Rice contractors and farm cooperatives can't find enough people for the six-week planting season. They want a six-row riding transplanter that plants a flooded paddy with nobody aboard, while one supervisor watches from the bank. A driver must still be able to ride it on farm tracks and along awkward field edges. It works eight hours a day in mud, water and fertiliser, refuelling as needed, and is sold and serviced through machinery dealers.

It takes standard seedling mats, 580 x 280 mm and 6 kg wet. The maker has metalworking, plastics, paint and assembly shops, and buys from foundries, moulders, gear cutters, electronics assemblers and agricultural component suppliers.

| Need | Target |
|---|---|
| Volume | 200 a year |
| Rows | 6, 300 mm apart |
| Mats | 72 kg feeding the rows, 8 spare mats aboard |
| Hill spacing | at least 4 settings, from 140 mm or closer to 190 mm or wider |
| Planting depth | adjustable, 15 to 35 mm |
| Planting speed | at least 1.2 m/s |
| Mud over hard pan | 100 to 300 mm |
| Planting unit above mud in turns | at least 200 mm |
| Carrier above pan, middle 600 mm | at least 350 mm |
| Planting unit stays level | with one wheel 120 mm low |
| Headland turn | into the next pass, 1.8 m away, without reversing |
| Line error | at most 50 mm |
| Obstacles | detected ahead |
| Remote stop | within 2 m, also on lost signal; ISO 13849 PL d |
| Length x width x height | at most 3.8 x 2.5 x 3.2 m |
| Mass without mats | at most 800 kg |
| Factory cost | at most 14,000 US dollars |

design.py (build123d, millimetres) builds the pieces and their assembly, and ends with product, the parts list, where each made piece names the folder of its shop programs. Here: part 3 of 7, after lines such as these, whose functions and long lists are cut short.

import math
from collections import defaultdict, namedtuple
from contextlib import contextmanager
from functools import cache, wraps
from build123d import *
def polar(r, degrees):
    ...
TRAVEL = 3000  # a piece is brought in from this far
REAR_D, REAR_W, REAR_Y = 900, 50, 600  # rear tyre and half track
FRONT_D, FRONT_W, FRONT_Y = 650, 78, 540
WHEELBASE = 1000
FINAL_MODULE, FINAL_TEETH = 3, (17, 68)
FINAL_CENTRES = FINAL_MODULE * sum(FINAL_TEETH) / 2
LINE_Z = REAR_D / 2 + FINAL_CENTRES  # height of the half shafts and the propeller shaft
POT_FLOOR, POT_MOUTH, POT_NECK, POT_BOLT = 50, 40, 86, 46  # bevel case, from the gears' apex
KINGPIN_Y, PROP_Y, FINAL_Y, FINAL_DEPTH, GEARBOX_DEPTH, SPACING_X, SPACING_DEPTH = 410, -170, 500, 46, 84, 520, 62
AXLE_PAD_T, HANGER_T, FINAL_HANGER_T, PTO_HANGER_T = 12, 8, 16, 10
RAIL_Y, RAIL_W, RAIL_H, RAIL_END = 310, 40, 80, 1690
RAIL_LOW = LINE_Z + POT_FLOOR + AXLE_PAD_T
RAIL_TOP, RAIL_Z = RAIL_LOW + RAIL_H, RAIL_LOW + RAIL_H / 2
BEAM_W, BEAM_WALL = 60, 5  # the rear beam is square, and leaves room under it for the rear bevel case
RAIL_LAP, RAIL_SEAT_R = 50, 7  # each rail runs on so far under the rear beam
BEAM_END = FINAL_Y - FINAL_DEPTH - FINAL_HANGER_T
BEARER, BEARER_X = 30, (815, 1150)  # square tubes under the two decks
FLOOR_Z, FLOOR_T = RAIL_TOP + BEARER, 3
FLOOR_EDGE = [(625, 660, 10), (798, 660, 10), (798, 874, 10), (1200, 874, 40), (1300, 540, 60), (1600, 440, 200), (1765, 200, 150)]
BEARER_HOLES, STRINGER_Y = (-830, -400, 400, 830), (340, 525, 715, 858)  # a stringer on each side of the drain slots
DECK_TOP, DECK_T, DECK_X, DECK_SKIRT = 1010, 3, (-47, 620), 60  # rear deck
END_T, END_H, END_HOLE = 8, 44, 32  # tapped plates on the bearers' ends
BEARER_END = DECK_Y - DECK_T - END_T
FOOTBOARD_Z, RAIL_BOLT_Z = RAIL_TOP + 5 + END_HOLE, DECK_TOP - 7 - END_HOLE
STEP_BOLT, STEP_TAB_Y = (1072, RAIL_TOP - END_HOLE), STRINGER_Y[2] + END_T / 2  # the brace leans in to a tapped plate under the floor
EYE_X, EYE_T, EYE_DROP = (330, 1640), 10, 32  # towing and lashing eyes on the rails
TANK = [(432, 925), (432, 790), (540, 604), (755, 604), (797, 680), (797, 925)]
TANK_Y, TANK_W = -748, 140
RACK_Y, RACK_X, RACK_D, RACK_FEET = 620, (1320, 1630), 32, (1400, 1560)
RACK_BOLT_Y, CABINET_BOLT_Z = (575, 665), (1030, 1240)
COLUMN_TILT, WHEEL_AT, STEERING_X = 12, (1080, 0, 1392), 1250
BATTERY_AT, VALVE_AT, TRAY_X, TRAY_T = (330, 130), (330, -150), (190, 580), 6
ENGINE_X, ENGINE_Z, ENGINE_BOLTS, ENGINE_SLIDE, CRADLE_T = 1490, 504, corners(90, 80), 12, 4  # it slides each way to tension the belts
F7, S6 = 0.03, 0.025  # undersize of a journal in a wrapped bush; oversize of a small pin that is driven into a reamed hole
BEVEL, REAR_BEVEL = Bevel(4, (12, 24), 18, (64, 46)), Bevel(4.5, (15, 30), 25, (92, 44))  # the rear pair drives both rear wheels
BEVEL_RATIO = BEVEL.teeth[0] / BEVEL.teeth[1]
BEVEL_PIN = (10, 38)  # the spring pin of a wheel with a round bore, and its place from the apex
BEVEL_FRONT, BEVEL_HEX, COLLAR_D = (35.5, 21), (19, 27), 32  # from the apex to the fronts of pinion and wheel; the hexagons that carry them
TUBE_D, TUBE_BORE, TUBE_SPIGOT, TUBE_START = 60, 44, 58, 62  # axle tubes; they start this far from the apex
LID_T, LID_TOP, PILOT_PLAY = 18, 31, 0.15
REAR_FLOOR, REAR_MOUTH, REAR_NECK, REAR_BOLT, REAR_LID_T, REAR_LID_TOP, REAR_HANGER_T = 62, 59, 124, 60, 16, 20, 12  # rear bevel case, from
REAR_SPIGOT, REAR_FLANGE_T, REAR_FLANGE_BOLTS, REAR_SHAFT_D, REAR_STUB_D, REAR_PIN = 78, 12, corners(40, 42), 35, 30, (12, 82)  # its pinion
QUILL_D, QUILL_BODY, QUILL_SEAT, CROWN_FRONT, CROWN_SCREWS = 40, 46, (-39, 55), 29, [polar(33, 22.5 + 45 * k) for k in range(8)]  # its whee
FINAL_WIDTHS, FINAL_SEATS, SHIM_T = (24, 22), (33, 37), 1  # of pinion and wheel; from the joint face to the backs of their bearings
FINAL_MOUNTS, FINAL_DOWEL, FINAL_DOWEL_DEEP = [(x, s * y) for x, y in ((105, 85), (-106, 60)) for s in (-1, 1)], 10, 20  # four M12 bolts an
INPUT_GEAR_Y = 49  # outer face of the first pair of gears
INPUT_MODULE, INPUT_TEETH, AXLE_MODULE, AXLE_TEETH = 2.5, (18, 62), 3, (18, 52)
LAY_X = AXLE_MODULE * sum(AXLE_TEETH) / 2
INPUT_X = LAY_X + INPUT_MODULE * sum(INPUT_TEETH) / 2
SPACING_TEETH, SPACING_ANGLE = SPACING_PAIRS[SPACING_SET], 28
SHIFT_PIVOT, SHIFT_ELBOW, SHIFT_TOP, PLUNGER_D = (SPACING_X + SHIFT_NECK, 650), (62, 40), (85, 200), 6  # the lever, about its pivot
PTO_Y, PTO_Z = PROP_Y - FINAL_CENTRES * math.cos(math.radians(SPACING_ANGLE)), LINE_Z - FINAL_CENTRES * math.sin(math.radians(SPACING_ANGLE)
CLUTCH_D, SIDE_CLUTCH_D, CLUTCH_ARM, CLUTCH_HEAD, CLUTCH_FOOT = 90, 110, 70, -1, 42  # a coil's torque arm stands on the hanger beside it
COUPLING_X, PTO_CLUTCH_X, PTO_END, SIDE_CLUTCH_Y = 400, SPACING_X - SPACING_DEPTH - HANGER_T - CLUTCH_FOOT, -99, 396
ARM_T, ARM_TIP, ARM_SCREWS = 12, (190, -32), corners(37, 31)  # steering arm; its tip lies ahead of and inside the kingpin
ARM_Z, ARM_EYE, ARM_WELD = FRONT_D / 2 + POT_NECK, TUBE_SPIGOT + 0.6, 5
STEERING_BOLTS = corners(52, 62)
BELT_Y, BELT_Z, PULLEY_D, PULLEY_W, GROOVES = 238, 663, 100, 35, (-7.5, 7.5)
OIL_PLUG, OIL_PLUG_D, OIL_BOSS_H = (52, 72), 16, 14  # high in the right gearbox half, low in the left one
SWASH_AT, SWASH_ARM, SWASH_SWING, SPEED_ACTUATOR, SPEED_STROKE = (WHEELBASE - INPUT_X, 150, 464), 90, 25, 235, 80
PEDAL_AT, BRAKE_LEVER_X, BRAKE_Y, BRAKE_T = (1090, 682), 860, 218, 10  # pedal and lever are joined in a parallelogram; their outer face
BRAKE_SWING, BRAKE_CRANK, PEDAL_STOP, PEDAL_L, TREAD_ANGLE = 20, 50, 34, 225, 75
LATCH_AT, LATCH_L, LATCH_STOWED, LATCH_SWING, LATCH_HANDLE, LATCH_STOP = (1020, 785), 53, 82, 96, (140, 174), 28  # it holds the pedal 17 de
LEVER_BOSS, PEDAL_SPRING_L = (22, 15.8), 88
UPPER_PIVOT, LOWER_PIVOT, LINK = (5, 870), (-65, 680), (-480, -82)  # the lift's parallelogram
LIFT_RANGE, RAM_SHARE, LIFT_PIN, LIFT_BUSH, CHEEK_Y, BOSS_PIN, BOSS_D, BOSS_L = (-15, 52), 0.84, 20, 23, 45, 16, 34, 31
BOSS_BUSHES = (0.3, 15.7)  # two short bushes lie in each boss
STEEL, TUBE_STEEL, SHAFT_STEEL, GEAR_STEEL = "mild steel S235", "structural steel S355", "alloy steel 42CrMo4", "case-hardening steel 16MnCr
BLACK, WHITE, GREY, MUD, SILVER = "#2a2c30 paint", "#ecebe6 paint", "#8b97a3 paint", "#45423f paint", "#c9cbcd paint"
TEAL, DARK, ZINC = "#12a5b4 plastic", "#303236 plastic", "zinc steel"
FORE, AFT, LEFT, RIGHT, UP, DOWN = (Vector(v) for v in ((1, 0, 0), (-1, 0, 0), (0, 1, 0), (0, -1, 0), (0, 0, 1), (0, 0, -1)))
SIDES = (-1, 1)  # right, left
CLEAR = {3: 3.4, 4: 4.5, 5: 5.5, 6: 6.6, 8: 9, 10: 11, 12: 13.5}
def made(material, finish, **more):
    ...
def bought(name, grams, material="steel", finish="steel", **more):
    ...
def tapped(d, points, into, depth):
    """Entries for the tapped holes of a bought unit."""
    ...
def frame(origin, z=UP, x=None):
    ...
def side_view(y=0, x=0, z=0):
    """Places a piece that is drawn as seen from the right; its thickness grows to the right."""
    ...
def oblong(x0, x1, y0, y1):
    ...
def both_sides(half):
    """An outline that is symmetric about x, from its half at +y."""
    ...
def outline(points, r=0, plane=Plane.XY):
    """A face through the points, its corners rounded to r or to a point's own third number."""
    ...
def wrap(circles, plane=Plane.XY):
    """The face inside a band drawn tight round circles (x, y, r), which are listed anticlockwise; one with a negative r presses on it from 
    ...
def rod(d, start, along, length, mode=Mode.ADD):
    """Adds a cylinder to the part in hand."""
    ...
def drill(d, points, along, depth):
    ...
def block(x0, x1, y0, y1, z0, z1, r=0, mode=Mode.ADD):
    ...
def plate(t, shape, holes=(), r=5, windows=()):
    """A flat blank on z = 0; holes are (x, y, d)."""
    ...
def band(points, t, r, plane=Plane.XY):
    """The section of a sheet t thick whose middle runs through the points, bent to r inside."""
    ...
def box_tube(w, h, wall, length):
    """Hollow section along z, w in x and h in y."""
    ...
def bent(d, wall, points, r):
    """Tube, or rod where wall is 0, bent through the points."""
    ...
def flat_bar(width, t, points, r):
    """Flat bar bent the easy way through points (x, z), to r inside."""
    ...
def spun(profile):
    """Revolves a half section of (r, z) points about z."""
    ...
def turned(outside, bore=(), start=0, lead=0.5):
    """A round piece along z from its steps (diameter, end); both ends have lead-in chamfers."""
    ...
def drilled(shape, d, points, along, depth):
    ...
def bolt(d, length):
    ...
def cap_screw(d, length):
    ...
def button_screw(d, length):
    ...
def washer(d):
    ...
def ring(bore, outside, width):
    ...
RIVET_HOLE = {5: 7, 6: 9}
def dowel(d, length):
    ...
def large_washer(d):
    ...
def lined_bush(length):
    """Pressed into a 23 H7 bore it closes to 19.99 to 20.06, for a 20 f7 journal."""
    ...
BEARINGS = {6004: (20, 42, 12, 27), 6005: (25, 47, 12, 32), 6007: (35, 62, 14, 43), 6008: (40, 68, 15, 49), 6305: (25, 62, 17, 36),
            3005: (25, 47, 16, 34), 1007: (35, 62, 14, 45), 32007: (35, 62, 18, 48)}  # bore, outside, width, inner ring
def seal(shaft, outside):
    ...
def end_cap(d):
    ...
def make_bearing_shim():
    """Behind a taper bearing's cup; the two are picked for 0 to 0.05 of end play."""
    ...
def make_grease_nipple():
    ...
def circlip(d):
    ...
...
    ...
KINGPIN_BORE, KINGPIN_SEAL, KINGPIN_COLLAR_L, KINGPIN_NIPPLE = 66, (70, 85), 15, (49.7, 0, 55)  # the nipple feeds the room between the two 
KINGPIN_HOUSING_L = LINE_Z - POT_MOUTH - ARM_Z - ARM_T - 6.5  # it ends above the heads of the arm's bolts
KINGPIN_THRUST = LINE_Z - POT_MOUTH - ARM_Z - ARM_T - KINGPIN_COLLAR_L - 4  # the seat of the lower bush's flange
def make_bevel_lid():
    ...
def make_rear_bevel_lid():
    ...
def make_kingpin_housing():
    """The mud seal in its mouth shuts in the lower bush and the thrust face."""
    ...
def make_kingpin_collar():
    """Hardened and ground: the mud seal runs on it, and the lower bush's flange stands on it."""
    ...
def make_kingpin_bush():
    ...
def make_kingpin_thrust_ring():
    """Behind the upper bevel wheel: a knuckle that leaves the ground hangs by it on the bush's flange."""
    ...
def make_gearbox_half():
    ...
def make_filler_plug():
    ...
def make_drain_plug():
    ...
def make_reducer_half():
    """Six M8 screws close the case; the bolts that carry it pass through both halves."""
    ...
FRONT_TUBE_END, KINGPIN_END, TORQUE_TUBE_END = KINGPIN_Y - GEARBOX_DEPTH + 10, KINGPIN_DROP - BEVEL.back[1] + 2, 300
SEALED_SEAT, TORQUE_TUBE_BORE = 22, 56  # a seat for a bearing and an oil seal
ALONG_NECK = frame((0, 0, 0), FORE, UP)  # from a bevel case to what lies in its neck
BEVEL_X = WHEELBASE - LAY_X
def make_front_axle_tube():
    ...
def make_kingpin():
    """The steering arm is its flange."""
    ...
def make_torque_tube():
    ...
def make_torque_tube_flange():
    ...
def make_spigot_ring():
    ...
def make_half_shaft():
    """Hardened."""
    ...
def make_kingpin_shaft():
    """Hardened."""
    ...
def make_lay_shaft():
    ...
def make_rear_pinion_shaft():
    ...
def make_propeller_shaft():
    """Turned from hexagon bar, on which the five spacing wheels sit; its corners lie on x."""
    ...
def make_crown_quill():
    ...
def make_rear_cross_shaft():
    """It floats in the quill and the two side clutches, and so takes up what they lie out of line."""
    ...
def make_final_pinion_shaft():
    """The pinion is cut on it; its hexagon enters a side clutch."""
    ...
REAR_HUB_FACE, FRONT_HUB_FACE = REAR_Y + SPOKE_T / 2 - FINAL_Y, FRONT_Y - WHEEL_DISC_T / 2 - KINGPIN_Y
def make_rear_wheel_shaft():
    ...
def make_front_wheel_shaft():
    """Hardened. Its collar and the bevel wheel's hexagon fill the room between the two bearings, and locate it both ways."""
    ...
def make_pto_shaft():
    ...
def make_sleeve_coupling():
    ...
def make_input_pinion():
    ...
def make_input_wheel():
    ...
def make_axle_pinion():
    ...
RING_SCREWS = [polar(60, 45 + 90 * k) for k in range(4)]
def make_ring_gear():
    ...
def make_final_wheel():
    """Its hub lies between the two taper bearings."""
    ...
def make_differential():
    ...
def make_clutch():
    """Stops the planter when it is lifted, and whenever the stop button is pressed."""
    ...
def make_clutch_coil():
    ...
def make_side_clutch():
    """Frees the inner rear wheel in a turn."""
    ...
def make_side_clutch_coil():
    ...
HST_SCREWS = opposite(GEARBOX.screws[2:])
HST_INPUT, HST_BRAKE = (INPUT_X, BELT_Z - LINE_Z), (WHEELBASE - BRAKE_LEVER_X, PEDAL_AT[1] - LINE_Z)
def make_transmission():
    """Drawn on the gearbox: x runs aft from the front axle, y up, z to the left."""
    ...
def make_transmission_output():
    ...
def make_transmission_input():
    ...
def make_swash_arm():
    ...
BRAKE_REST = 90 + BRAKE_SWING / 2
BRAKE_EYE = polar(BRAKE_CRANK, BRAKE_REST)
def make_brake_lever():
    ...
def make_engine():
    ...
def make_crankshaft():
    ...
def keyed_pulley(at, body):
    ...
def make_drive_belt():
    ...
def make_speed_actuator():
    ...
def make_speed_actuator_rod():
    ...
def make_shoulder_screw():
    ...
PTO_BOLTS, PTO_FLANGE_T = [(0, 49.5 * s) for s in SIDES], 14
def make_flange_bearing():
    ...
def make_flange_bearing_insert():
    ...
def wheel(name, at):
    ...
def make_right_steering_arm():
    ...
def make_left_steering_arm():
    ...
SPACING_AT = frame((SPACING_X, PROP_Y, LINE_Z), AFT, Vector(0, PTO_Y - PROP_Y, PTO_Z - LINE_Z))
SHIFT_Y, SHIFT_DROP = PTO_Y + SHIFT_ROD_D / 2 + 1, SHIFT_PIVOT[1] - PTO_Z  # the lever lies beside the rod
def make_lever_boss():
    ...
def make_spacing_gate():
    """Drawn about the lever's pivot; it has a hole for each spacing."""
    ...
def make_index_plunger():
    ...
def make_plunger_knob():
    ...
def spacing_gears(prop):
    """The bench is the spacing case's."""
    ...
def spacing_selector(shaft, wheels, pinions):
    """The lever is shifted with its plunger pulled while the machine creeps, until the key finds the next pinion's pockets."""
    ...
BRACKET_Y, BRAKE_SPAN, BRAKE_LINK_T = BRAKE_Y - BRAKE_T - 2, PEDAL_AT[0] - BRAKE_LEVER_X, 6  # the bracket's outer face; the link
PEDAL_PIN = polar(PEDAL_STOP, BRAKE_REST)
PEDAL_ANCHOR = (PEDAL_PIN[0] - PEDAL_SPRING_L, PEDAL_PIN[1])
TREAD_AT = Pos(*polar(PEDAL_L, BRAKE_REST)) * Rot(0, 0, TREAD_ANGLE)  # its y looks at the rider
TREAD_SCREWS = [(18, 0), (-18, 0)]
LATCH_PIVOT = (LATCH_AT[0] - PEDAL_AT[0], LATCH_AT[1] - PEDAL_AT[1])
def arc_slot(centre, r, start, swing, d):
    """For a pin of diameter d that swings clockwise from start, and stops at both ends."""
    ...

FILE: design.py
@made(TUBE_STEEL, BLACK)
def make_pedal_bracket():
    """Drawn about the pedal's pivot, and welded under and behind the front bearer."""
    back, low, (x, z) = BEARER_X[1] - BEARER / 2 - PEDAL_AT[0], RAIL_TOP - PEDAL_AT[1], LATCH_PIVOT
    shape = [(back, low + 26, 0), (x + 50, low + 26, 10), (x + 28, z + 42, 20), (x - 42, z + 42, 35), (x - 42, 8, 15), (-18, -28, 25), (22, -28, 25), (back + 27, low - 18, 10), (back + 27, low, 0), (back, low, 0)]
    slots = [arc_slot((0, 0), PEDAL_STOP, BRAKE_REST, BRAKE_SWING, 10), arc_slot(LATCH_PIVOT, LATCH_STOP, LATCH_HANDLE[1], LATCH_SWING, 6)]
    coil = outline(oblong(PEDAL_ANCHOR[0] + 12, PEDAL_PIN[0] - 14, PEDAL_PIN[1] - 9, PEDAL_PIN[1] + 9), 2)
    return plate(HANGER_T, shape, [(0, 0, BOSS_D + 0.3), (*LATCH_PIVOT, 8), (*PEDAL_ANCHOR, 8)], windows=[*slots, coil])

@made(TUBE_STEEL, BLACK)
def make_brake_pedal():
    screws = [tuple((TREAD_AT * Pos(*p)).position)[:2] for p in TREAD_SCREWS]
    return plate(BRAKE_T, wrap([(0, 0, 24), *[(*p, 13) for p in screws]]), [(0, 0, 16.4), *[(*p, 8) for p in (BRAKE_EYE, PEDAL_PIN, *screws)]])


PEDAL_CLIP = BRAKE_Y - BRACKET_Y + BOSS_L + 0.2


@made(TUBE_STEEL, BLACK)
def make_pedal_pin():
    return turned([(16, BRAKE_T), (30, BRAKE_Y - BRACKET_Y), (LIFT_PIN - F7, PEDAL_CLIP), (LIFT_PIN - 1, PEDAL_CLIP + 1.3), (LIFT_PIN - F7, PEDAL_CLIP + 5)])


@made(STEEL, ZINC)
def make_pedal_tread():
    """Its flange lies under z = 0; mud falls through its holes."""
    t, face, wide = 4, 20, 95
    with BuildPart() as tread:
        extrude(band([(-13, -t / 2), (face, -t / 2), (face, -wide)], t, 1.5 * t, Plane.YZ), 36, both=True)
        drill(CLEAR[8], TREAD_SCREWS, DOWN, t)
        drill(12, [(x, face - t, z) for x in (-21, 0, 21) for z in (-34, -56, -78)], LEFT, 2 * t)
    return tread.part


@made(TUBE_STEEL, ZINC)
def make_brake_link():
    """A boss is welded to each of its hollow ends."""
    with BuildSketch() as shape:
        add(outline(oblong(0, BRAKE_SPAN, -8, 8)))
        with Locations((0, 0), (BRAKE_SPAN, 0)):
            Circle(LEVER_BOSS[0] / 2, mode=Mode.SUBTRACT)
    return plate(BRAKE_LINK_T, shape.face())


@made(TUBE_STEEL, ZINC)
def make_parking_latch():
    """Drawn stowed. Swung forward, its nose stands past centre behind the pedal, whose push keeps it on its stop."""
    with BuildSketch() as shape:
        add([wrap([(0, 0, 18), (*polar(LATCH_L, LATCH_STOWED), 7)]), wrap([(0, 0, 14), (*polar(*LATCH_HANDLE), 9)])])
    return plate(BRAKE_T, shape.face(), [(0, 0, LEVER_BOSS[0] + 0.4), (*polar(LATCH_STOP, LATCH_HANDLE[1]), 6)])


def eyed_spring(outside, wire, post, span, necks=(0, 0)):
    """An extension spring, stretched between two posts on x = 0 and further along x; necks are straight lengths between the eyes and the coils."""
    r = outside / 2
    with BuildPart() as spring:
        start, length = (r + 3 + necks[0], 0, 0), span - 2 * r - 6 - sum(necks)
        rod(outside, start, FORE, length)
        drill(outside - 2 * wire, [start], FORE, length)
        for at, neck in zip((Location(), Pos(span, 0) * Rot(0, 0, 180)), necks):
            add(at * Pos(r - wire - post / 2 - 0.02, 0, -wire / 2) * ring(outside - 2 * wire, outside, wire))
            add(at * Pos((r + neck) / 2 + 2.75, r - 0.65 * wire) * Box(r + neck + 2.5, 0.8 * wire, 0.8 * wire, mode=Mode.PRIVATE))
    return spring.part


@bought("stainless extension spring 1.6 x 14 x 74, 20 coils, 1.5 N/mm, with long eyes", 14, "stainless spring steel 301")
def make_pedal_spring():
    """Pulls with 21 to 39 N; its long neck keeps the coils inside the bracket's window over the pedal's whole stroke."""
    return eyed_spring(14, 1.6, 10, PEDAL_SPRING_L, (4, 18))


def brake_linkage():
    """The pedal frees the transmission and brakes its output, and with that all four wheels; 300 N on it gives 66 N m at the lever."""
    face, span = BRAKE_Y - BRACKET_Y, BRAKE_SPAN
    with within(side_view(BRAKE_Y, *PEDAL_AT)):
        for z in BOSS_BUSHES[::-1]:
            put(lined_bush(15), Pos(0, 0, face + z), DOWN, 45, press=tags["pedal boss"])
        with group("brake pedal", DOWN, 50, "brake pedal"):
            pedal = put(make_brake_pedal())
            pivot = put(make_pedal_pin(), weld=pedal)
        put(circlip(20), Pos(0, 0, PEDAL_CLIP + 0.05), UP, 20, "brake pedal", snap=pivot)
        eyes = [(*p, face + HANGER_T + 2.5) for p in (PEDAL_ANCHOR, PEDAL_PIN)]
        springs.append({"copy": put(make_pedal_spring(), Pos(*eyes[0]), UP, 40), "from": ["frame", world(eyes[0])], "to": ["brake pedal", world(eyes[1])]})
        fasten(make_shoulder_screw(), [(*PEDAL_ANCHOR, face + HANGER_T)], UP)
        stop, = fasten(make_shoulder_screw(), [(*PEDAL_PIN, BRAKE_T)], UP, "brake pedal")
        with group("brake link", DOWN, 40, "brake link"):
            strip = put(make_brake_link(), Pos(BRAKE_EYE[0] - span, BRAKE_EYE[1], -8 - BRAKE_LINK_T / 2))
            for x in (0, -span):
                put(make_lever_boss(), frame((BRAKE_EYE[0] + x, BRAKE_EYE[1], -0.1), DOWN), weld=strip)
        for x, body in ((0, "brake pedal"), (-span, "brake lever")):
            fasten(make_shoulder_screw(), [(BRAKE_EYE[0] + x, BRAKE_EYE[1], 0)], DOWN, body)
        joint("brake pedal", "frame", (0, 0, face + 15), DOWN, range=[0, BRAKE_SWING])
        joint("brake lever", "frame", (-span, 0, 30), DOWN)
        joint("brake link", "brake pedal", (*BRAKE_EYE, -8), DOWN)
        loops.append({"between": ["brake link", "brake lever"], "at": world((BRAKE_EYE[0] - span, BRAKE_EYE[1], -8)), "axis": list(LEFT)})
        stops.extend({"joint": "brake pedal", "at": a, "between": [stop, "Pedal bracket-1"]} for a in (0, BRAKE_SWING))


def floor_controls():
    """What stands over the floor of the brake and the spacing lever."""
    move([place(make_index_plunger(), tags["plunger"], "spacing lever"), place(make_plunger_knob(), tags["plunger"], "plunger")], LEFT, 40)
    with within(side_view(BRAKE_Y, *PEDAL_AT) * TREAD_AT, "brake pedal"):
        put(make_pedal_tread(), way=DOWN)
        fasten(bolt(8, 16), [(*p, -4) for p in TREAD_SCREWS], DOWN)
    with within(side_view(BRAKE_Y, *LATCH_AT)):
        face = BRAKE_Y - BRACKET_Y
        with group("parking latch", DOWN, body="parking latch"):
            latch = put(make_parking_latch())
            put(make_lever_boss(), frame((0, 0, face), DOWN), weld=latch)
            stop = put(dowel(6, 16), Pos(*polar(LATCH_STOP, LATCH_HANDLE[1]), 2), press=latch)
        fasten(make_shoulder_screw(), [(0, 0, face)], DOWN)
        joint("parking latch", "frame", (0, 0, BRAKE_T / 2), DOWN, range=[0, LATCH_SWING], after={"brake pedal": BRAKE_SWING}, holds_by="hand")
        stops.extend({"joint": "parking latch", "at": a, "between": [stop, "Pedal bracket-1"]} for a in (0, LATCH_SWING))


# ---------------------------------------------------------------- Assembly of the drive train
def bevel_pinion(turning):
    name = put(make_bevel_pinion(), way=DOWN, body=turning)
    end_screw(8, 16, (0, 0, BEVEL_FRONT[0]), DOWN, turning)
    return name


def pinion_line(name, tube_shape, shaft_shape, end, turning):
    """A tube with its shaft, two bearings, a seal and the bevel pinion; the bench is the bevel case's."""
    with group(name, FORE), within(ALONG_NECK):
        shaft = put(shaft_shape, body=turning)
        tube = put(tube_shape, way=DOWN)
        bearing(3005, Pos(0, 0, BEVEL.back[0]), DOWN, turning, shaft, tube)
        bearing(6005, Pos(0, 0, end - SEALED_SEAT), UP, turning, shaft, tube)
        put(seal(25, 47), Pos(0, 0, end - 7), press=tube)
        pinion = bevel_pinion(turning)
    return tube, shaft, pinion


def bevel_wheel(turning, shaft):
    name = put(make_bevel_wheel(), way=DOWN, body=turning)
    pin(BEVEL_PIN[0], 40, Pos(0, 0, BEVEL_PIN[1]), turning, name, shaft)
    return name


def bevel_lid(turning, shaft):
    """The bearing behind a bevel wheel, and the lid over it."""
    bearing(3005, Pos(0, 0, BEVEL.back[1]), UP, turning, shaft, f"Bevel lid-{len(places['Bevel lid']) + 1}")
    return put(make_bevel_lid(), Pos(0, 0, POT_MOUTH))


def floor_bearing(case, turning, shaft):
    bearing(6005, Pos(0, 0, -42), UP, turning, shaft, case)


def close_bevel_case(body=None, plate_t=0):
    fasten(cap_screw(8, 120 if plate_t else 110), [(*p, -POT_FLOOR - plate_t) for p in POT.screws], DOWN, body)


def bevel_case():
    return put(make_bevel_case(), Pos(0, 0, POT_MOUTH))


def front_axle_end(s, side):
    """The upper bevel case on its axle tube, and under it the knuckle with the kingpin."""
    upper, lower = frame((WHEELBASE, s * KINGPIN_Y, LINE_Z), DOWN, RIGHT * s), frame((WHEELBASE, s * KINGPIN_Y, FRONT_D / 2), LEFT * s, UP)
    knuckle, upright, road = f"{side} knuckle", f"{side} kingpin shaft", f"{side} front wheel"
    with within(upper):
        case = bevel_case()
        tube, _, upper_pinion = pinion_line(f"{side} half shaft", make_front_axle_tube(), make_half_shaft(), FRONT_TUBE_END, "differential")
        joins.extend([[tube, case, "press"], [tube, tags["gearbox", s], "press"]])
        put(end_cap(40), Pos(0, 0, -POT_FLOOR), DOWN, press=case)
    with group(knuckle, DOWN, body=knuckle):
        with within(lower):
            case = bevel_case()
            floor_bearing(case, road, None)
            joins.append([bodies[road][-1], f"Front wheel shaft-{len(places['Front wheel shaft']) + 1}", "press"])
        shaft = f"Kingpin shaft-{len(places['Kingpin shaft']) + 1}"
        with group(f"{side} kingpin"):
            upright_at = lower * ALONG_NECK
            tube = put(make_kingpin(), upright_at, press=case)
            put(make_right_steering_arm() if s < 0 else make_left_steering_arm(), Pos(WHEELBASE, s * KINGPIN_Y, ARM_Z), DOWN, weld=tube)
            put(make_kingpin_collar(), Pos(WHEELBASE, s * KINGPIN_Y, ARM_Z + ARM_T), glue=tube)  # retaining compound, which also seals it
            with within(upright_at):
                bearing(3005, Pos(0, 0, BEVEL.back[0]), DOWN, upright, shaft, tube)
                bearing(6005, Pos(0, 0, KINGPIN_END - 14), UP, upright, shaft, tube)
                put(make_kingpin_shaft(), body=upright)
                lower_pinion = bevel_pinion(upright)
        fasten(bolt(8, 30), [(WHEELBASE + x, s * KINGPIN_Y + y, ARM_Z + ARM_T) for x, y in ARM_SCREWS], UP)
        with within(upper, upright):
            with within(Pos(0, 0, POT_MOUTH), "frame"), group(f"{side} kingpin housing", DOWN):
                housing = put(make_kingpin_housing())
                put(make_kingpin_bush(), Pos(0, 0, -4), DOWN, press=housing)
                put(make_kingpin_bush(), frame((0, 0, KINGPIN_THRUST), DOWN), press=housing)
                put(seal(*KINGPIN_SEAL), Pos(0, 0, KINGPIN_HOUSING_L - 7), press=housing)
                fasten(make_grease_nipple(), [KINGPIN_NIPPLE], FORE)
            with group(f"{side} upper bevel wheel", DOWN):
                upper_wheel = put(make_hexagon_bevel_wheel())
                put(make_kingpin_thrust_ring(), Pos(0, 0, 29.95))
            end_screw(12, 20, (0, 0, BEVEL_FRONT[1]), DOWN)
        with within(lower):
            with group(f"{side} front hub"):
                stub = put(make_front_wheel_shaft(), body=road)
                lower_wheel = put(make_hexagon_bevel_wheel(), body=road)
                cover = bevel_lid(road, stub)
                put(seal(25, 40), Pos(0, 0, POT_MOUTH + LID_TOP - 7), press=cover)
            close_bevel_case()
            put(end_cap(40), Pos(0, 0, -POT_FLOOR), DOWN, press=case)
    joint(knuckle, "frame", (WHEELBASE, s * KINGPIN_Y, ARM_Z), UP)
    joint(upright, knuckle, (WHEELBASE, s * KINGPIN_Y, ARM_Z), UP)
    joint(road, knuckle, (WHEELBASE, s * FRONT_Y, FRONT_D / 2), LEFT)
    couple(upright, "differential", -s * BEVEL_RATIO, upper_wheel, upper_pinion)
    couple(road, upright, -s * BEVEL_RATIO, lower_wheel, lower_pinion)
    tags[road] = lower * Pos(0, 0, FRONT_HUB_FACE)
    tags["upper case", s] = upper


def close_case(case, shape):
    """Dowels and the second half, which closes toward -z."""
    first = tags["open half"]
    move([place(dowel(6, 16), Pos(*p, -8), press=first) for p in case.dowels], UP, TRAVEL)
    return put(shape, Rot(180, 0, 0))


def close_reducer(case, shape, shafts, screw):
    """Bearings and two halves over a pair of shafts; each is given as (copy, body, bearing, from the joint face to its back)."""
    halves = [f"{shape.label}-{len(places[shape.label]) + k}" for k in (1, 2)]
    for s, half in zip(SIDES, halves):
        for (shaft, body, size, far), x in zip(shafts, (FINAL_CENTRES, 0)):
            bearing(size, Pos(x, 0, -far if s < 0 else far - BEARINGS[size][2]), UP * s, body, shaft, half)
            if size == 32007:
                put(make_bearing_shim(), frame((x, 0, s * far), UP * s), UP * s)
    tags["open half"] = put(shape, way=DOWN)
    close_case(case, shape)
    fasten(screw, [(*p, -case.depth) for p in case.screws], DOWN)
    return halves


def put_clutch(rotor, coil, at, way, body, turn=0):
    name = place(rotor, at * Rot(0, 0, turn), body)
    move([name, place(coil, at)], way, TRAVEL)
    return name


def rear_axle():
    """The bench is the rear bevel case's."""
    case, square = put(make_rear_bevel_case(), Pos(0, 0, REAR_MOUTH)), Rot(0, 0, 90)
    bearing(6008, Pos(0, 0, QUILL_SEAT[0] - 15), UP, "cross shaft", "Crown quill-1", case)
    with group("torque tube", FORE), within(ALONG_NECK):
        shaft = put(make_rear_pinion_shaft(), body="propeller shaft")
        with group("flanged tube", DOWN):
            tube = put(make_torque_tube(), press=case)
            put(make_torque_tube_flange(), Pos(0, 0, REAR_NECK) * square, DOWN, weld=tube)
        bearing(1007, Pos(0, 0, REAR_BEVEL.back[0]), DOWN, "propeller shaft", shaft, tube)
        bearing(6007, Pos(0, 0, TORQUE_TUBE_END - SEALED_SEAT), UP, "propeller shaft", shaft, tube)
        put(seal(REAR_SHAFT_D, 62), Pos(0, 0, TORQUE_TUBE_END - 7), press=tube)
        pinion = put(make_rear_bevel_pinion(), way=DOWN, body="propeller shaft")
        pin(REAR_PIN[0], 50, Pos(0, 0, REAR_PIN[1]), "propeller shaft", pinion, shaft)
    fasten(bolt(12, 35), [(REAR_NECK + REAR_FLANGE_T, x, y) for x, y in REAR_FLANGE_BOLTS], FORE)
    with group("crown wheel"):
        quill = put(make_crown_quill(), square, body="cross shaft")
        crown = put(make_crown_wheel(), way=DOWN, body="cross shaft")
        fasten(cap_screw(8, 25), [(*p, CROWN_FRONT) for p in CROWN_SCREWS], DOWN, "cross shaft")
        bearing(6008, Pos(0, 0, QUILL_SEAT[1]), UP, "cross shaft", quill, "Rear bevel lid-1")
        cover = put(make_rear_bevel_lid(), Pos(0, 0, REAR_MOUTH))
        put(seal(QUILL_D, 55), Pos(0, 0, REAR_MOUTH + REAR_LID_TOP - 7), press=cover)
    put(seal(QUILL_D, 55), Pos(0, 0, -REAR_FLOOR), DOWN, press=case)
    put(make_rear_cross_shaft(), square, body="cross shaft")
    for s in SIDES:
        put_clutch(make_side_clutch(), make_side_clutch_coil(), frame((0, 0, PROP_Y - s * SIDE_CLUTCH_Y), DOWN * s, RIGHT), DOWN * s, "cross shaft")
    return shaft, pinion, crown


def final_drive(s, side):
    road = f"{side} rear wheel"
    with within(frame((0, s * FINAL_Y, REAR_D / 2), LEFT * s, UP)):
        with group(f"{side} final drive"):
            stub = put(make_rear_wheel_shaft(), body=road)
            final_wheel = put(make_final_wheel(), Pos(0, 0, -FINAL_WIDTHS[1] / 2), body=road)
            final_pinion = put(make_final_pinion_shaft(), Pos(FINAL_CENTRES, 0, -FINAL_WIDTHS[0] / 2), body="cross shaft")
            halves = close_reducer(FINAL, make_reducer_half(), [(final_pinion, "cross shaft", 3005, FINAL_SEATS[0]), (stub, road, 32007, FINAL_SEATS[1])], cap_screw(8, 65))
            fasten(cap_screw(8, 65), [(*p, FINAL_DEPTH) for p in opposite(FINAL.screws)], UP)
            move([place(dowel(FINAL_DOWEL, 45), frame((*p, FINAL_DOWEL_DEEP - FINAL_DEPTH), DOWN), press=halves[0]) for p in FINAL.dowels], DOWN, TRAVEL)
            put(end_cap(47), Pos(0, 0, -FINAL_DEPTH), DOWN, press=halves[0])
            put(seal(25, 40), Pos(FINAL_CENTRES, 0, -FINAL_DEPTH), DOWN, press=halves[0])
            put(seal(REAR_SHAFT_D, 47), Pos(0, 0, FINAL_DEPTH - 7), press=halves[1])
            put(end_cap(40), frame((FINAL_CENTRES, 0, FINAL_DEPTH), DOWN), press=halves[1])
        for shape, out in ((washer(12), 0), (bolt(12, 110), 2.5)):
            fasten(shape, [(*p, FINAL_DEPTH + out) for p in FINAL_MOUNTS], UP)
        fasten(bolt(8, 50), [(FINAL_CENTRES - CLUTCH_ARM, 0, SIDE_CLUTCH_Y + CLUTCH_HEAD - FINAL_Y)], DOWN)
        tags[road] = benches[-1].at * Pos(0, 0, REAR_HUB_FACE)
    joint(road, "frame", (0, s * REAR_Y, REAR_D / 2), LEFT)
    couple(road, "cross shaft", -FINAL_TEETH[0] / FINAL_TEETH[1], final_wheel, final_pinion)


def drive_train():
    """Gearbox, front axle, propeller shaft with the spacing gears, and rear bevel case, lifted into the chassis as one."""
    box = frame((WHEELBASE, 0, LINE_Z), LEFT, AFT)
    take_off, rear = frame((BEVEL_X, PROP_Y, LINE_Z), AFT, LEFT), frame((0, PROP_Y, LINE_Z), RIGHT, FORE)
    lay_at = take_off * ALONG_NECK
    with group("drive train", DOWN):
        with within(box):
            with group("differential", body="differential"):
                carrier = put(make_differential(), Rot(0, 0, 90))
                ring_gear = put(make_ring_gear(), Pos(0, 0, -40))
                fasten(cap_screw(8, 25), [(*p, -48) for p in RING_SCREWS], DOWN)
        with group("lay shaft", AFT, body="lay shaft"):
            lay = put(make_lay_shaft(), lay_at)
            axle_pinion = put_gear(make_axle_pinion(), lay_at * Pos(0, 0, -41 - PROP_Y), RIGHT, "lay shaft", lay)
            input_wheel = put_gear(make_input_wheel(), lay_at * frame((0, 0, INPUT_GEAR_Y - PROP_Y), DOWN), LEFT, "lay shaft", lay)
        with within(box):
            for s in SIDES:
                tags["gearbox", s] = f"Gearbox half-{1 + (s > 0)}"
                bearing(6007, Pos(0, 0, 63 * s - 7), UP * s, "differential", carrier, tags["gearbox", s])
                bearing(3005 if s < 0 else 6005, Pos(LAY_X, 0, 62 * s - 6), UP * s, "lay shaft", lay, tags["gearbox", s])
            tags["open half"] = put(make_gearbox_half(), way=DOWN)
            left = close_case(GEARBOX, make_gearbox_half())
            put(end_cap(TUBE_SPIGOT), frame((LAY_X, 0, GEARBOX_DEPTH - 3), DOWN), press=left)
            put(end_cap(TUBE_SPIGOT), Pos(INPUT_X, 0, -GEARBOX_DEPTH), DOWN, press=tags["gearbox", -1])
            for s, plug in zip(SIDES, (make_filler_plug(), make_drain_plug())):
                fasten(cap_screw(8, 110), [(x, -s * y, s * GEARBOX_DEPTH) for x, y in GEARBOX.screws[:2]], UP * s)
                fasten(plug, [(OIL_PLUG[0], -s * OIL_PLUG[1], s * GEARBOX_DEPTH)], UP * s)
            with group("transmission"):
                output = place(make_transmission_output(), Pos(INPUT_X, 0) * Rot(0, 0, 90), "transmission output")
                tags["transmission input"] = place(make_transmission_input(), Pos(*HST_INPUT), "transmission input")
                levers = place(make_swash_arm(), box.inverse() * Pos(SWASH_AT), "speed lever"), place(make_brake_lever(), box.inverse() * side_view(BRAKE_Y, BRAKE_LEVER_X, PEDAL_AT[1]), "brake lever")
                move([place(make_transmission(), Location()), output, tags["transmission input"], *levers], UP, TRAVEL)
                input_pinion = put_gear(make_input_pinion(), frame((INPUT_X, 0, INPUT_GEAR_Y), DOWN, LEFT), DOWN, "transmission output", output)
            fasten(cap_screw(8, 110), [(*p, GEARBOX_DEPTH + 10) for p in HST_SCREWS], UP)
            tags["driven pulley"] = keyed_pulley(Pos(*HST_INPUT), "transmission input")
        with within(lay_at):
            with group("spigot ring", DOWN):
                spigot = put(make_spigot_ring(), press=tags["gearbox", -1])
                put(seal(25, 40), Pos(0, 0, POT_NECK + 3), press=spigot)
            take_off_pinion = bevel_pinion("lay shaft")
        with within(take_off):
            with group("take-off case", AFT):
                case = bevel_case()
                floor_bearing(case, "propeller shaft", "Propeller shaft-1")
            joins.append([spigot, case, "press"])
        with group("spacing gearbox", AFT):
            prop = put(make_propeller_shaft(), take_off * Rot(0, 0, -SPACING_ANGLE), body="propeller shaft")
            with within(SPACING_AT):
                stub, spacing_wheels, spacing_pinions = spacing_gears(prop)
            with within(take_off):
                lip = put(seal(25, 40), Pos(0, 0, POT_MOUTH + LID_TOP - 7), DOWN)
                cover = put(make_bevel_lid(), Pos(0, 0, POT_MOUTH), DOWN, press=lip)
                bearing(3005, Pos(0, 0, BEVEL.back[1]), DOWN, "propeller shaft", prop)
                take_off_wheel = bevel_wheel("propeller shaft", prop)
                benches[-1].steps[-1]["aside"] = {name: heading(UP * 12) for name in (lip, cover)}
        with within(take_off):
            put(end_cap(40), Pos(0, 0, -POT_FLOOR), DOWN, press=case)  # until now an anvil backs the inner ring through this bore, while the propeller shaft is pressed in
        with within(frame((PTO_CLUTCH_X, PTO_Y, PTO_Z), FORE, UP)):
            tags["pto clutch"] = put_clutch(make_clutch(), make_clutch_coil(), Location(), DOWN, "pto", -90)
            pin(8, 40, Pos(0, 0, 28) * Rot(0, 0, 90), "pto", tags["pto clutch"], stub)
        with within(frame((COUPLING_X, PROP_Y, LINE_Z), AFT, LEFT), "propeller shaft"):
            sleeve = put(make_sleeve_coupling())
            pin(8, 40, Pos(0, 0, -18), "propeller shaft", sleeve, prop)
        with group("rear axle", AFT), within(rear):
            tail, rear_pinion, rear_wheel = rear_axle()
        pin(8, 40, frame((COUPLING_X - 18, PROP_Y, LINE_Z), AFT, RIGHT), "propeller shaft", sleeve, tail)
        for s, side in zip(SIDES, ("right", "left")):
            with group(f"{side} axle end", LEFT * s):
                front_axle_end(s, side)
    for s in SIDES:
        with within(tags["upper case", s]):
            close_bevel_case(plate_t=AXLE_PAD_T)
    with within(take_off):
        close_bevel_case(plate_t=HANGER_T)
    with within(rear):
        fasten(cap_screw(10, 150), [(*p, -REAR_FLOOR - REAR_HANGER_T) for p in REAR_POT.screws], DOWN)
    fasten(bolt(8, 50), [(PTO_CLUTCH_X + CLUTCH_HEAD, PTO_Y, PTO_Z + CLUTCH_ARM)], AFT, beyond=[AFT * 60, DOWN * TRAVEL])
    screw_in(cap_screw(8, 90), [at * Pos(0, 0, HANGER_T) for at in SPACING_EARS], travel=190)
    with within(box):
        screw_in(cap_screw(8, 110), [frame((*p, -GEARBOX_DEPTH - HANGER_T), DOWN) for p in GEARBOX.screws[2:]])
    for name, at, axis in (("differential", box, UP), ("lay shaft", box * Pos(LAY_X, 0), UP), ("transmission output", box * Pos(INPUT_X, 0), UP), ("transmission input", box * Pos(*HST_INPUT), UP),
                           ("propeller shaft", take_off, DOWN), ("cross shaft", rear, DOWN), ("pto", SPACING_AT * Pos(FINAL_CENTRES, 0), DOWN)):
        joint(name, "frame", at.position, way_of(at, axis))
    couple("lay shaft", "transmission output", -INPUT_TEETH[0] / INPUT_TEETH[1], input_wheel, input_pinion)
    couple("propeller shaft", "lay shaft", BEVEL_RATIO, take_off_wheel, take_off_pinion)
    couple("cross shaft", "propeller shaft", BEVEL_RATIO, rear_wheel, rear_pinion)
    couple("differential", "lay shaft", -AXLE_TEETH[0] / AXLE_TEETH[1], ring_gear, axle_pinion)
    spacing_selector(stub, spacing_wheels, spacing_pinions)
    for s, side in zip(SIDES, ("right", "left")):
        final_drive(s, side)
    with within(frame((-BEAM_W / 2 - PTO_HANGER_T, PTO_Y, PTO_Z), AFT, RIGHT)):
        move([place(make_flange_bearing(), Location()), place(make_flange_bearing_insert(), Location(), "pto", press="Pto shaft-1")], UP, TRAVEL)  # two grub screws lock the insert on the shaft
        for shape, out in ((washer(12), 0), (bolt(12, 35), 2.5)):
            fasten(shape, [(*p, PTO_FLANGE_T + out) for p in PTO_BOLTS], UP)
    tags["pto shaft"] = put(make_pto_shaft(), frame((0, PTO_Y, PTO_Z), FORE, RIGHT), AFT, body="pto")
    pin(8, 40, frame((PTO_CLUTCH_X - 28, PTO_Y, PTO_Z), FORE, RIGHT), "pto", tags["pto clutch"], tags["pto shaft"])

def power_unit():
    """Engine, belt, speed actuator, battery and lift valve."""
    crank_at = frame((ENGINE_X, 0, BELT_Z), LEFT, AFT)
    with group("engine"):
        crank = place(make_crankshaft(), crank_at, "crankshaft")
        move([place(make_engine(), Pos(ENGINE_X, 0, ENGINE_Z)), crank], UP, TRAVEL)
        driver = keyed_pulley(crank_at, "crankshaft")
    for shape, below in ((large_washer(12), 4), (bolt(12, 35), 7)):
        fasten(shape, [(ENGINE_X + x, y, ENGINE_Z - below) for x, y in ENGINE_BOLTS], DOWN)
    joint("crankshaft", "frame", crank_at.position, LEFT, holds_by="load")  # the engine turns it at a governed speed
    for y in GROOVES:
        belt = put(make_drive_belt(), side_view(BELT_Y + y, WHEELBASE - INPUT_X, BELT_Z), "wound")  # slipped on with the engine slid back
        couples.append({"follows": "transmission input", "drive": "crankshaft", "between": [tags["driven pulley"], driver], "belt": belt})
    eye = Vector(SWASH_AT[0], SWASH_AT[1] - SWASH_ARM, SWASH_AT[2] - 8)
    anchor = eye + AFT * SPEED_ACTUATOR
    move([place(make_speed_actuator(), Pos(anchor), "speed actuator"), place(make_speed_actuator_rod(), Pos(anchor), "speed rod")], DOWN, TRAVEL)
    fasten(make_shoulder_screw(), [anchor + UP * 8], DOWN)
    fasten(make_shoulder_screw(), [eye + UP * 8], DOWN, "speed lever")
    joint("speed lever", "frame", SWASH_AT, UP, range=[-SWASH_SWING, SWASH_SWING])
    joint("speed actuator", "frame", anchor, UP)
    joint("speed rod", "speed actuator", eye, FORE, "slide", range=[-SPEED_STROKE / 2, SPEED_STROKE / 2])
    loops.append({"between": ["speed rod", "speed lever"], "at": list(eye), "axis": list(UP)})
    tray = RAIL_TOP + TRAY_T
    battery = put(make_battery(), Pos(*BATTERY_AT, tray))
    for s, shape in zip(SIDES, (make_fused_terminal(), make_earth_terminal())):
        put(shape, Pos(*BATTERY_AT, tray) * Pos(BATTERY_POST[0], s * BATTERY_POST[1], BATTERY[2] - 20), clamp=battery)
    put(make_battery_strap(), Pos(*BATTERY_AT, tray))
    fasten(button_screw(6, 16), [(BATTERY_AT[0] + x, BATTERY_AT[1], tray + 2) for x in STRAP_SCREWS], UP)
    put(make_lift_valve(), Pos(*VALVE_AT, tray))
    fasten(bolt(8, 16), [(VALVE_AT[0] + x, VALVE_AT[1], RAIL_TOP) for x in VALVE_SCREWS], DOWN, beyond=[LEFT * 80, DOWN * TRAVEL])


def wheels():
    for name in ("right rear wheel", "left rear wheel", "right front wheel", "left front wheel"):
        wheel(name, tags[name])


# ---------------------------------------------------------------- Chassis
STRAP_SCREWS, VALVE_SCREWS, BATTERY, BATTERY_POST = (-85, 85), (-45, 45), (128, 238, 222), (-40, 95)
SLEEVE = (11, 16)  # tube that a bolt clamps through
POT_HOLES = [(*p, CLEAR[8]) for p in POT.screws] + [(0, 0, 44)]


@made(STEEL, BLACK)
def make_chassis_rail():
    """The rear beam lies in its notch, and is welded all round the seat."""
    seat = RAIL_H / 2 - BEAM_W
    with BuildPart() as rail:
        add(box_tube(RAIL_W, RAIL_H, 3, RAIL_LAP + RAIL_END - BEAM_W / 2))
        extrude(outline([(seat, 0), (RAIL_H, 0), (RAIL_H, RAIL_LAP), (seat, RAIL_LAP, RAIL_SEAT_R)], plane=Plane.YZ), RAIL_W, both=True, mode=Mode.SUBTRACT)
    return rail.part


@made(STEEL, BLACK)
def make_rear_beam():
    return box_tube(BEAM_W, BEAM_W, BEAM_WALL, 2 * BEAM_END)


@made(STEEL, BLACK)
def make_front_beam():
    return box_tube(RAIL_W, RAIL_H, 3, 2 * RAIL_Y - RAIL_W)


@made(TUBE_STEEL, BLACK)
def make_bearer():
    return drilled(box_tube(BEARER, BEARER, 3, 2 * BEARER_END), RIVET_HOLE[6], [(BEARER / 2, 0, BEARER_END + y) for y in BEARER_HOLES], AFT, 3)


@made(STEEL, BLACK)
def make_heel_bearer():
    """Under the floor's rear edge."""
    return box_tube(BEARER, BEARER, 2, 2 * FLOOR_EDGE[0][1])


@made(STEEL, BLACK)
def make_floor_stringer():
    return box_tube(BEARER, BEARER, 2, BEARER_X[1] - BEARER_X[0] - BEARER)


@made(STEEL, BLACK)
def make_crush_sleeve():
    return ring(*SLEEVE, 60)


@made(STEEL, BLACK)
def make_bearer_end():
    return plate(END_T, oblong(-BEARER / 2, BEARER / 2, -END_HOLE, END_H - END_HOLE), [(0, 0, 8)], 3)


@made(STEEL, BLACK)
def make_deck_post():
    return box_tube(BEARER, BEARER, 2, DECK_TOP - DECK_T - BEARER - RAIL_TOP)


@made(STEEL, BLACK)
def make_rack_arm():
    start = RAIL_Y + RAIL_W / 2
    return drilled(box_tube(60, 40, 3, RACK_BOLT_Y[1] + 25 - start), SLEEVE[1] + 0.2, [(-40, 0, y - start) for y in RACK_BOLT_Y], FORE, 80)


@made(STEEL, "#b8b9b8 paint")
def make_bumper():
    return bent(BEARER, 2, [(x, y, 0) for x, y in both_sides(BUMPER)], 90)


@made(TUBE_STEEL, BLACK)
def make_axle_pad():
    near, far = (KINGPIN_Y - RAIL_Y + s * RAIL_W / 2 for s in SIDES)
    return plate(AXLE_PAD_T, [(-65, -65, 19), (65, -65, 19), (110, near), (110, far), (-110, far), (-110, near)], POT_HOLES, 10)


@made(STEEL, BLACK)
def make_rear_case_hanger():
    half = REAR_BOLT + 14
    return plate(REAR_HANGER_T, oblong(-half, half, -half, RAIL_TOP - BEAM_W - LINE_Z), [(*p, CLEAR[10]) for p in REAR_POT.screws], windows=[outline(oblong(-24, 24, -half - 20, 24), 15)])


@made(STEEL, BLACK)
def make_take_off_hanger():
    """Drawn from the front, about the propeller shaft: x to the left, y up."""
    rail, low, top = RAIL_W / 2 - RAIL_Y - PROP_Y, RAIL_LOW - LINE_Z + 2, RAIL_TOP - LINE_Z - 5
    return plate(HANGER_T, [(-60, -60), (60, -60), (60, 60), (-60, top), (rail, top, 0), (rail, low, 0)], POT_HOLES, 8)


@made(TUBE_STEEL, BLACK)
def make_final_drive_hanger():
    """Drawn about the rear axle, x up."""
    top = RAIL_TOP - REAR_D / 2
    holes = [*((*p, 12) for p in FINAL_MOUNTS), *((*p, FINAL_DOWEL) for p in FINAL.dowels), (*FINAL.screws[2], 17), (FINAL_CENTRES, 0, 48), (FINAL_CENTRES - CLUTCH_ARM, 0, 8)]
    return plate(FINAL_HANGER_T, both_sides([(-134, 26), (-121, 76), (72, 76), (94, 102), (124, 102), (top + 8, 40)]), holes, 10, [outline(oblong(-90, 34, -44, 44), 20)])


@made(STEEL, BLACK)
def make_gearbox_hanger():
    """Drawn on the gearbox: x aft, y up."""
    top = RAIL_TOP - LINE_Z
    return plate(HANGER_T, [(214, -50), (248, -50), (248, 30), (205, top), (160, top), (144, 90), (144, 64), (180, 62)], [(*p, CLEAR[8]) for p in GEARBOX.screws[2:]], 4)


SPACING_EARS = [SPACING_AT * Pos(*p, SPACING_DEPTH) for p in opposite(SPACING.screws)[1:]]


@made(STEEL, BLACK)
def make_spacing_hanger():
    """Drawn from the front: x to the left, y up."""
    inside = RAIL_W / 2 - RAIL_Y
    return plate(HANGER_T, [(-346, 544, 5), (-312, 544, 5), (-300, 570, 10), (-268, 574, 10), (-252, 630, 10), (-252, 700, 5), (inside, 700, 0), (inside, RAIL_LOW, 0), (-346, RAIL_LOW, 5)], [(PTO_Y, PTO_Z + CLUTCH_ARM, 8), *((at.position.Y, at.position.Z, CLEAR[8]) for at in SPACING_EARS)])


@made(STEEL, BLACK)
def make_pto_hanger():
    return plate(PTO_HANGER_T, oblong(-32, 32, -66, RAIL_TOP - 15 - PTO_Z), [(0, 0, 40)] + [(*p, 12) for p in PTO_BOLTS], 10)


@made(STEEL, BLACK)
def make_steering_plate():
    return plate(HANGER_T, oblong(-72, 72, -RAIL_Y - 10, RAIL_Y + 10), [(0, 0, 112)] + [(*p, 8) for p in STEERING_BOLTS], 10)


@made(STEEL, MUD)
def make_engine_cradle():
    t, y = CRADLE_T, RAIL_Y - RAIL_W / 2 - 2
    with BuildPart() as cradle:
        extrude(band([(-y, 700 - ENGINE_Z), (-y, -t / 2), (y, -t / 2), (y, 700 - ENGINE_Z)], t, 6, Plane.YZ), 145, both=True)
        with BuildSketch(), Locations(*ENGINE_BOLTS):
            SlotCenterToCenter(2 * ENGINE_SLIDE, CLEAR[12])
        extrude(amount=-t, mode=Mode.SUBTRACT)
        drill(40, [(0, 0)], DOWN, t)
    return cradle.part


@made(STEEL, BLACK)
def make_battery_tray():
    holes = [(BATTERY_AT[0] + x, BATTERY_AT[1], 6) for x in STRAP_SCREWS] + [(VALVE_AT[0] + x, VALVE_AT[1], CLEAR[8]) for x in VALVE_SCREWS]
    return plate(TRAY_T, oblong(*TRAY_X, RAIL_W / 2 - RAIL_Y - 4, RAIL_Y - RAIL_W / 2 + 4), holes + [(TRAY_X[0] + 40, -20, 50)], 10)


@made(STEEL, BLACK)
def make_actuator_post():
    return drilled(turned([(20, RAIL_TOP - SWASH_AT[2])]), 8, [(0, 0, 0)], UP, 18)


@made(STEEL, "#8f8a86 paint")
def make_tank_cradle():
    path = [(UPPER_BEARER_X[1] + 12, DECK_TOP - DECK_T - BEARER - 1.5), *((x, z) for x, z in inset(TANK, -1.5)[:5]), (BEARER_X[0] - BEARER / 2 - 1.5, RAIL_TOP + 24)]
    path[1] = (path[1][0], path[0][1])
    return flat_bar(TANK_W, 3, path, 20)


RADAR_AT, RADAR_SCREWS, NOSE_Y = (1800, 905), [(-25, -40), (25, -40)], -485
BUMPER, SIGHT_KNEE, SIGHT_ANGLE, SIGHT_L = [(1535, 450), (1745, 215)], (1800, 876), 61, 620
SIGHT_END = tuple(c + d for c, d in zip(SIGHT_KNEE, polar(SIGHT_L, SIGHT_ANGLE)))


@made(TUBE_STEEL, "#5d5559 paint")
def make_sensor_arm():
    x = RACK_FEET[1] + 20
    return plate(HANGER_T, [(x, RAIL_TOP - 5, 0), (x, RAIL_TOP - 55, 0), (1625, 600), (1790, 585), (1820, 640), (1820, 725), (1795, 760), (1830, 845), (1850, 900), (1755, 900), (1740, 850), (1735, 770), (1670, 770)], [(RADAR_AT[0] + x, RADAR_AT[1] + z, CLEAR[8]) for x, z in RADAR_SCREWS], 12)


@made(TUBE_STEEL, MUD)
def make_tow_hook():
    """A hand on it steadies the nose on a ramp; ropes and straps go to the four eyes on the rails."""
    return bent(16, 0, in_side_view([(1780, 620), (1780, 480), (1812, 430), (1812, 385), (1770, 385), (1770, 430)]), 18)


@made(TUBE_STEEL, BLACK)
def make_towing_eye():
    """For a shackle or a strap's hook, 10 kN; drawn about the rail's lower edge, and lapped on its side."""
    return plate(EYE_T, wrap([(0, -EYE_DROP, 34), (37, 47, 8), (-37, 47, 8)]), [(0, -EYE_DROP, 32)])


@made(TUBE_STEEL, "#b8b9b8 paint")
def make_centre_marker():
    """A rider sights the row over it."""
    z = RAIL_TOP + BEARER / 2
    return bent(8, 0, in_side_view([(BUMPER[1][0] + BEARER / 2, z), (SIGHT_KNEE[0], z), SIGHT_KNEE, SIGHT_END]), 20)


@bought("push-on rubber sight tip for 8 mm rod", 12, "rubber EPDM", "#e0564e rubber")
def make_marker_tip():
    with BuildPart() as tip:
        add(spun([(0, -60), (6, -60), (9, 14, 7), (0, 14)]))
        drill(7.6, [(0, 0, 0)], DOWN, 60)
    return tip.part


@made(STEEL, BLACK)
def make_lift_tower():
    back = -BEAM_W / 2
    return plate(HANGER_T, [(back, RAIL_LOW + 9, 0), (back, RAIL_TOP, 0), (-back - 4, RAIL_TOP, 0), (UPPER_PIVOT[0] + 30, UPPER_PIVOT[1] + 27, 24), (UPPER_PIVOT[0] - 22, UPPER_PIVOT[1] + 27, 20), (LOWER_PIVOT[0] - 28, LOWER_PIVOT[1] + 10, 30), (LOWER_PIVOT[0] - 28, RAIL_LOW + 9, 20)],
                 [(*UPPER_PIVOT, LIFT_PIN), (*LOWER_PIVOT, LIFT_PIN)])


@bought("starter battery 12 V 45 Ah", 11500, "PP", "black plastic")
def make_battery():
    a, b, h = BATTERY
    with BuildPart() as battery:
        block(-a / 2, a / 2, -b / 2, b / 2, 0, h - 20, 6)
        for s in SIDES:
            rod(17, (BATTERY_POST[0], s * BATTERY_POST[1], h - 20), UP, 20)
            block(-10, 50, *sorted((15.2 * s, 105 * s)), h - 20, h - 12, 3)
    return battery.part


def battery_terminal():
    with BuildPart() as terminal:
        extrude(wrap([(0, 0, 14), (-24, 0, 11)]), 20, dir=UP)
        drill(17, [(0, 0)], UP, 20)
    return terminal.part


@bought("positive battery clamp with 80 A bolt-on fuse and insulating boot", 130, "brass", "#c0281e plastic")
def make_fused_terminal():
    return battery_terminal()


@bought("negative battery clamp with master switch knob, 125 A, 500 A cranking", 150, "brass", "brass")
def make_earth_terminal():
    with BuildPart() as terminal:
        add(battery_terminal())
        block(10, 38, -10, 10, 10, 20, 3)
        rod(24, (26, 0, 20), UP, 14)  # master switch
    return terminal.part


@made(STEEL, ZINC)
def make_battery_strap():
    a, h = BATTERY[0] / 2 + 3, BATTERY[2] - 19
    return drilled(flat_bar(30, 2, [(-100, 1), (-a, 1), (-a, h), (a, h), (a, 1), (100, 1)], 2), CLEAR[6], [(x, 0) for x in STRAP_SCREWS], UP, 2)


@bought("solenoid lift valve 4/3, 12 V 2 x 1.5 A, with lock, flow control and relief valve 160 bar, ports G1/4", 2600, finish="#55585c paint", threads=tapped(8, [(x, 0, 0) for x in VALVE_SCREWS], UP, 14))
def make_lift_valve():
    with BuildPart() as valve:
        block(-55, 55, -35, 35, 0, 85, 4)
        rod(45, (0, -100, 58), LEFT, 200)
        drill(8, [(x, 0) for x in VALVE_SCREWS], UP, 14)
    return valve.part


def chassis():
    across = lambda x, y, z, s=1: frame((x, y, z), LEFT * s, UP)
    with group("chassis"):
        beam = put(make_rear_beam(), frame((0, -BEAM_END, RAIL_TOP - BEAM_W / 2), LEFT, FORE))
        rails = [put(make_chassis_rail(), frame((BEAM_W / 2 - RAIL_LAP, s * RAIL_Y, RAIL_Z), FORE, LEFT), FORE, weld=beam) for s in SIDES]
        put(make_front_beam(), frame((RAIL_END - RAIL_W / 2 - 5, RAIL_W / 2 - RAIL_Y, RAIL_Z), LEFT, FORE), weld=rails)
        put(make_engine_cradle(), Pos(ENGINE_X, 0, ENGINE_Z), DOWN, weld=rails)
        put(make_steering_plate(), Pos(STEERING_X, 0, RAIL_TOP), weld=rails)
        tray = put(make_battery_tray(), Pos(0, 0, RAIL_TOP), weld=rails)
        put(make_actuator_post(), Pos(SWASH_AT[0] - SPEED_ACTUATOR, SWASH_AT[1] - SWASH_ARM, SWASH_AT[2]), DOWN, weld=tray)
        put(make_rear_case_hanger(), side_view(PROP_Y + REAR_FLOOR + REAR_HANGER_T, 0, LINE_Z), DOWN, weld=beam)
        put(make_take_off_hanger(), frame((BEVEL_X + POT_FLOOR, PROP_Y, LINE_Z), FORE, LEFT), LEFT, 100, weld=rails[0])
        put(make_pto_hanger(), frame((-BEAM_W / 2, PTO_Y, PTO_Z), AFT, RIGHT), AFT, weld=beam)
        put(make_spacing_hanger(), frame((SPACING_X - SPACING_DEPTH - HANGER_T, 0, 0), FORE, LEFT), DOWN, weld=rails[0])
        arms, posts = [], defaultdict(list)
        for s, rail in zip(SIDES, rails):
            put(make_final_drive_hanger(), across(0, s * BEAM_END, REAR_D / 2, s), LEFT * s, weld=beam)
            tags["tower", s] = cheek("tower", make_lift_tower(), s, LOWER_PIVOT, UP, beam)
            put(make_axle_pad(), Pos(WHEELBASE, s * KINGPIN_Y, RAIL_LOW - AXLE_PAD_T) * Rot(0, 0, 90 + 90 * s), DOWN, weld=rail)
            for x in EYE_X:
                put(make_towing_eye(), side_view(s * (RAIL_Y + RAIL_W / 2 + EYE_T / 2) + EYE_T / 2, x, RAIL_LOW), LEFT * s, weld=rail)
            for x in RACK_FEET:
                arm = put(make_rack_arm(), across(x, s * (RAIL_Y + RAIL_W / 2), RAIL_TOP - 30, s), LEFT * s, weld=rail)
                for y in RACK_BOLT_Y:
                    put(make_crush_sleeve(), Pos(x, s * y, RAIL_TOP - 60), weld=arm)  # both beads are dressed flush
            arms.append(arm)
            for x in UPPER_BEARER_X:
                posts[x].append(put(make_deck_post(), Pos(x, s * RAIL_Y, RAIL_TOP), weld=rail))
        bumper = put(make_bumper(), Pos(0, 0, RAIL_TOP + BEARER / 2), weld=rails + arms)
        sight = put(make_centre_marker(), way=FORE, weld=bumper)
        heel = put(make_heel_bearer(), across(FLOOR_EDGE[0][0] + BEARER / 2, -FLOOR_EDGE[0][1], RAIL_TOP + BEARER / 2), weld=rails)
        put(make_spacing_gate(), side_view(SHIFT_Y - 1, *SHIFT_PIVOT), FORE, 60, weld=heel)
        bearers = {}
        for x in (*BEARER_X, *UPPER_BEARER_X):
            high = x in posts
            bearers[x] = put(make_bearer(), across(x, -BEARER_END, DECK_TOP - DECK_T - BEARER / 2 if high else RAIL_TOP + BEARER / 2), weld=posts[x] if high else rails)
            for s in SIDES:
                put(make_bearer_end(), frame((x, s * BEARER_END, RAIL_BOLT_Z if high else FOOTBOARD_Z), LEFT * s, FORE * s * (1 if high else -1)), LEFT * s, weld=bearers[x])
        for y in (s * y for y in STRINGER_Y for s in SIDES):
            stringer = put(make_floor_stringer(), frame((BEARER_X[0] + BEARER / 2, y, RAIL_TOP + BEARER / 2), FORE), weld=[bearers[x] for x in BEARER_X])
            if abs(y) == STRINGER_Y[2]:
                put(make_bearer_end(), side_view(y + END_T / 2, *STEP_BOLT) * Rot(0, 0, 180), DOWN, weld=stringer)
        put(make_gearbox_hanger(), frame((WHEELBASE, -GEARBOX_DEPTH - HANGER_T, LINE_Z), LEFT, AFT), DOWN, weld=bearers[BEARER_X[0]])
        with group("pedal bracket", DOWN), within(side_view(BRACKET_Y, *PEDAL_AT)):
            tags["pedal boss"] = put(make_link_boss(), weld=put(make_pedal_bracket(), weld=bearers[BEARER_X[1]]))
        put(make_tank_cradle(), Pos(0, TANK_Y, 0), DOWN, weld=[bearers[BEARER_X[0]], bearers[UPPER_BEARER_X[1]]])
        tags["sensor arm"] = put(make_sensor_arm(), side_view(NOSE_Y), FORE, weld=arms[0])
        put(make_tow_hook(), Pos(0, NOSE_Y - HANGER_T - 8, 0), RIGHT, weld=tags["sensor arm"])
    at = side_view(0, *SIGHT_END) * Rot(0, 0, SIGHT_ANGLE) * frame((0, 0, 0), FORE)
    put(make_marker_tip(), at, way_of(at), 80, press=sight)
    for x, bearer in bearers.items():
        set_rivet_nuts(6, [Pos(x, y, DECK_TOP - DECK_T if x in posts else FLOOR_Z) for y in BEARER_HOLES], bearer)


# ---------------------------------------------------------------- Lift
LINK_L, LINK_T = math.hypot(*LINK), 10
LINK_ANGLE = math.degrees(math.atan2(LINK[1], LINK[0]))
UPPER_EYE, LOWER_EYE = (Vector(p) + Vector(LINK) for p in (UPPER_PIVOT, LOWER_PIVOT))
RAM_FOOT = Vector(LOWER_PIVOT) + Vector(LINK) * RAM_SHARE
RAM_L = (RAM_FOOT - Vector(UPPER_PIVOT)).length
RAM_WAY = Vector(RAM_FOOT.X - UPPER_PIVOT[0], 0, RAM_FOOT.Y - UPPER_PIVOT[1]).normalized()
RAM_AT = frame((UPPER_PIVOT[0], 0, UPPER_PIVOT[1]), LEFT.cross(RAM_WAY), RAM_WAY)
UPPER_LINK_Y, LOWER_LINK_Y = 32, 60  # inner faces of the links' bars
LOWER_TIES, UPPER_TIES = (70, 230), (LINK_L - 70,)
ROLL_SLEEVE_X = (-604, -520)


def link_bar(t, depth, bosses, ties):
    return plate(t, wrap([(0, 0, 25), (LINK_L * 0.7, 0, depth), (LINK_L, 0, 25), (LINK_L * 0.7, 0, depth)]), [(x, 0, BOSS_D + 0.3) for x in bosses] + [(x, 0, 8) for x in ties])


@made(TUBE_STEEL, BLACK)
def make_lower_link_bar():
    return link_bar(LINK_T, 34, (0, LINK_L * RAM_SHARE, LINK_L), LOWER_TIES)


@made(TUBE_STEEL, BLACK)
def make_upper_link_bar():
    return link_bar(HANGER_T, 26, (0, LINK_L), UPPER_TIES)


@made(TUBE_STEEL, BLACK)
def make_lower_link_tie():
    return ring(36, 42, 2 * LOWER_LINK_Y)


@made(TUBE_STEEL, BLACK)
def make_upper_link_tie():
    return ring(26, 32, 2 * UPPER_LINK_Y)


@made(TUBE_STEEL, BLACK)
def make_link_boss():
    return turned([(BOSS_D, BOSS_L)], [(LIFT_BUSH, BOSS_L)], lead=1)
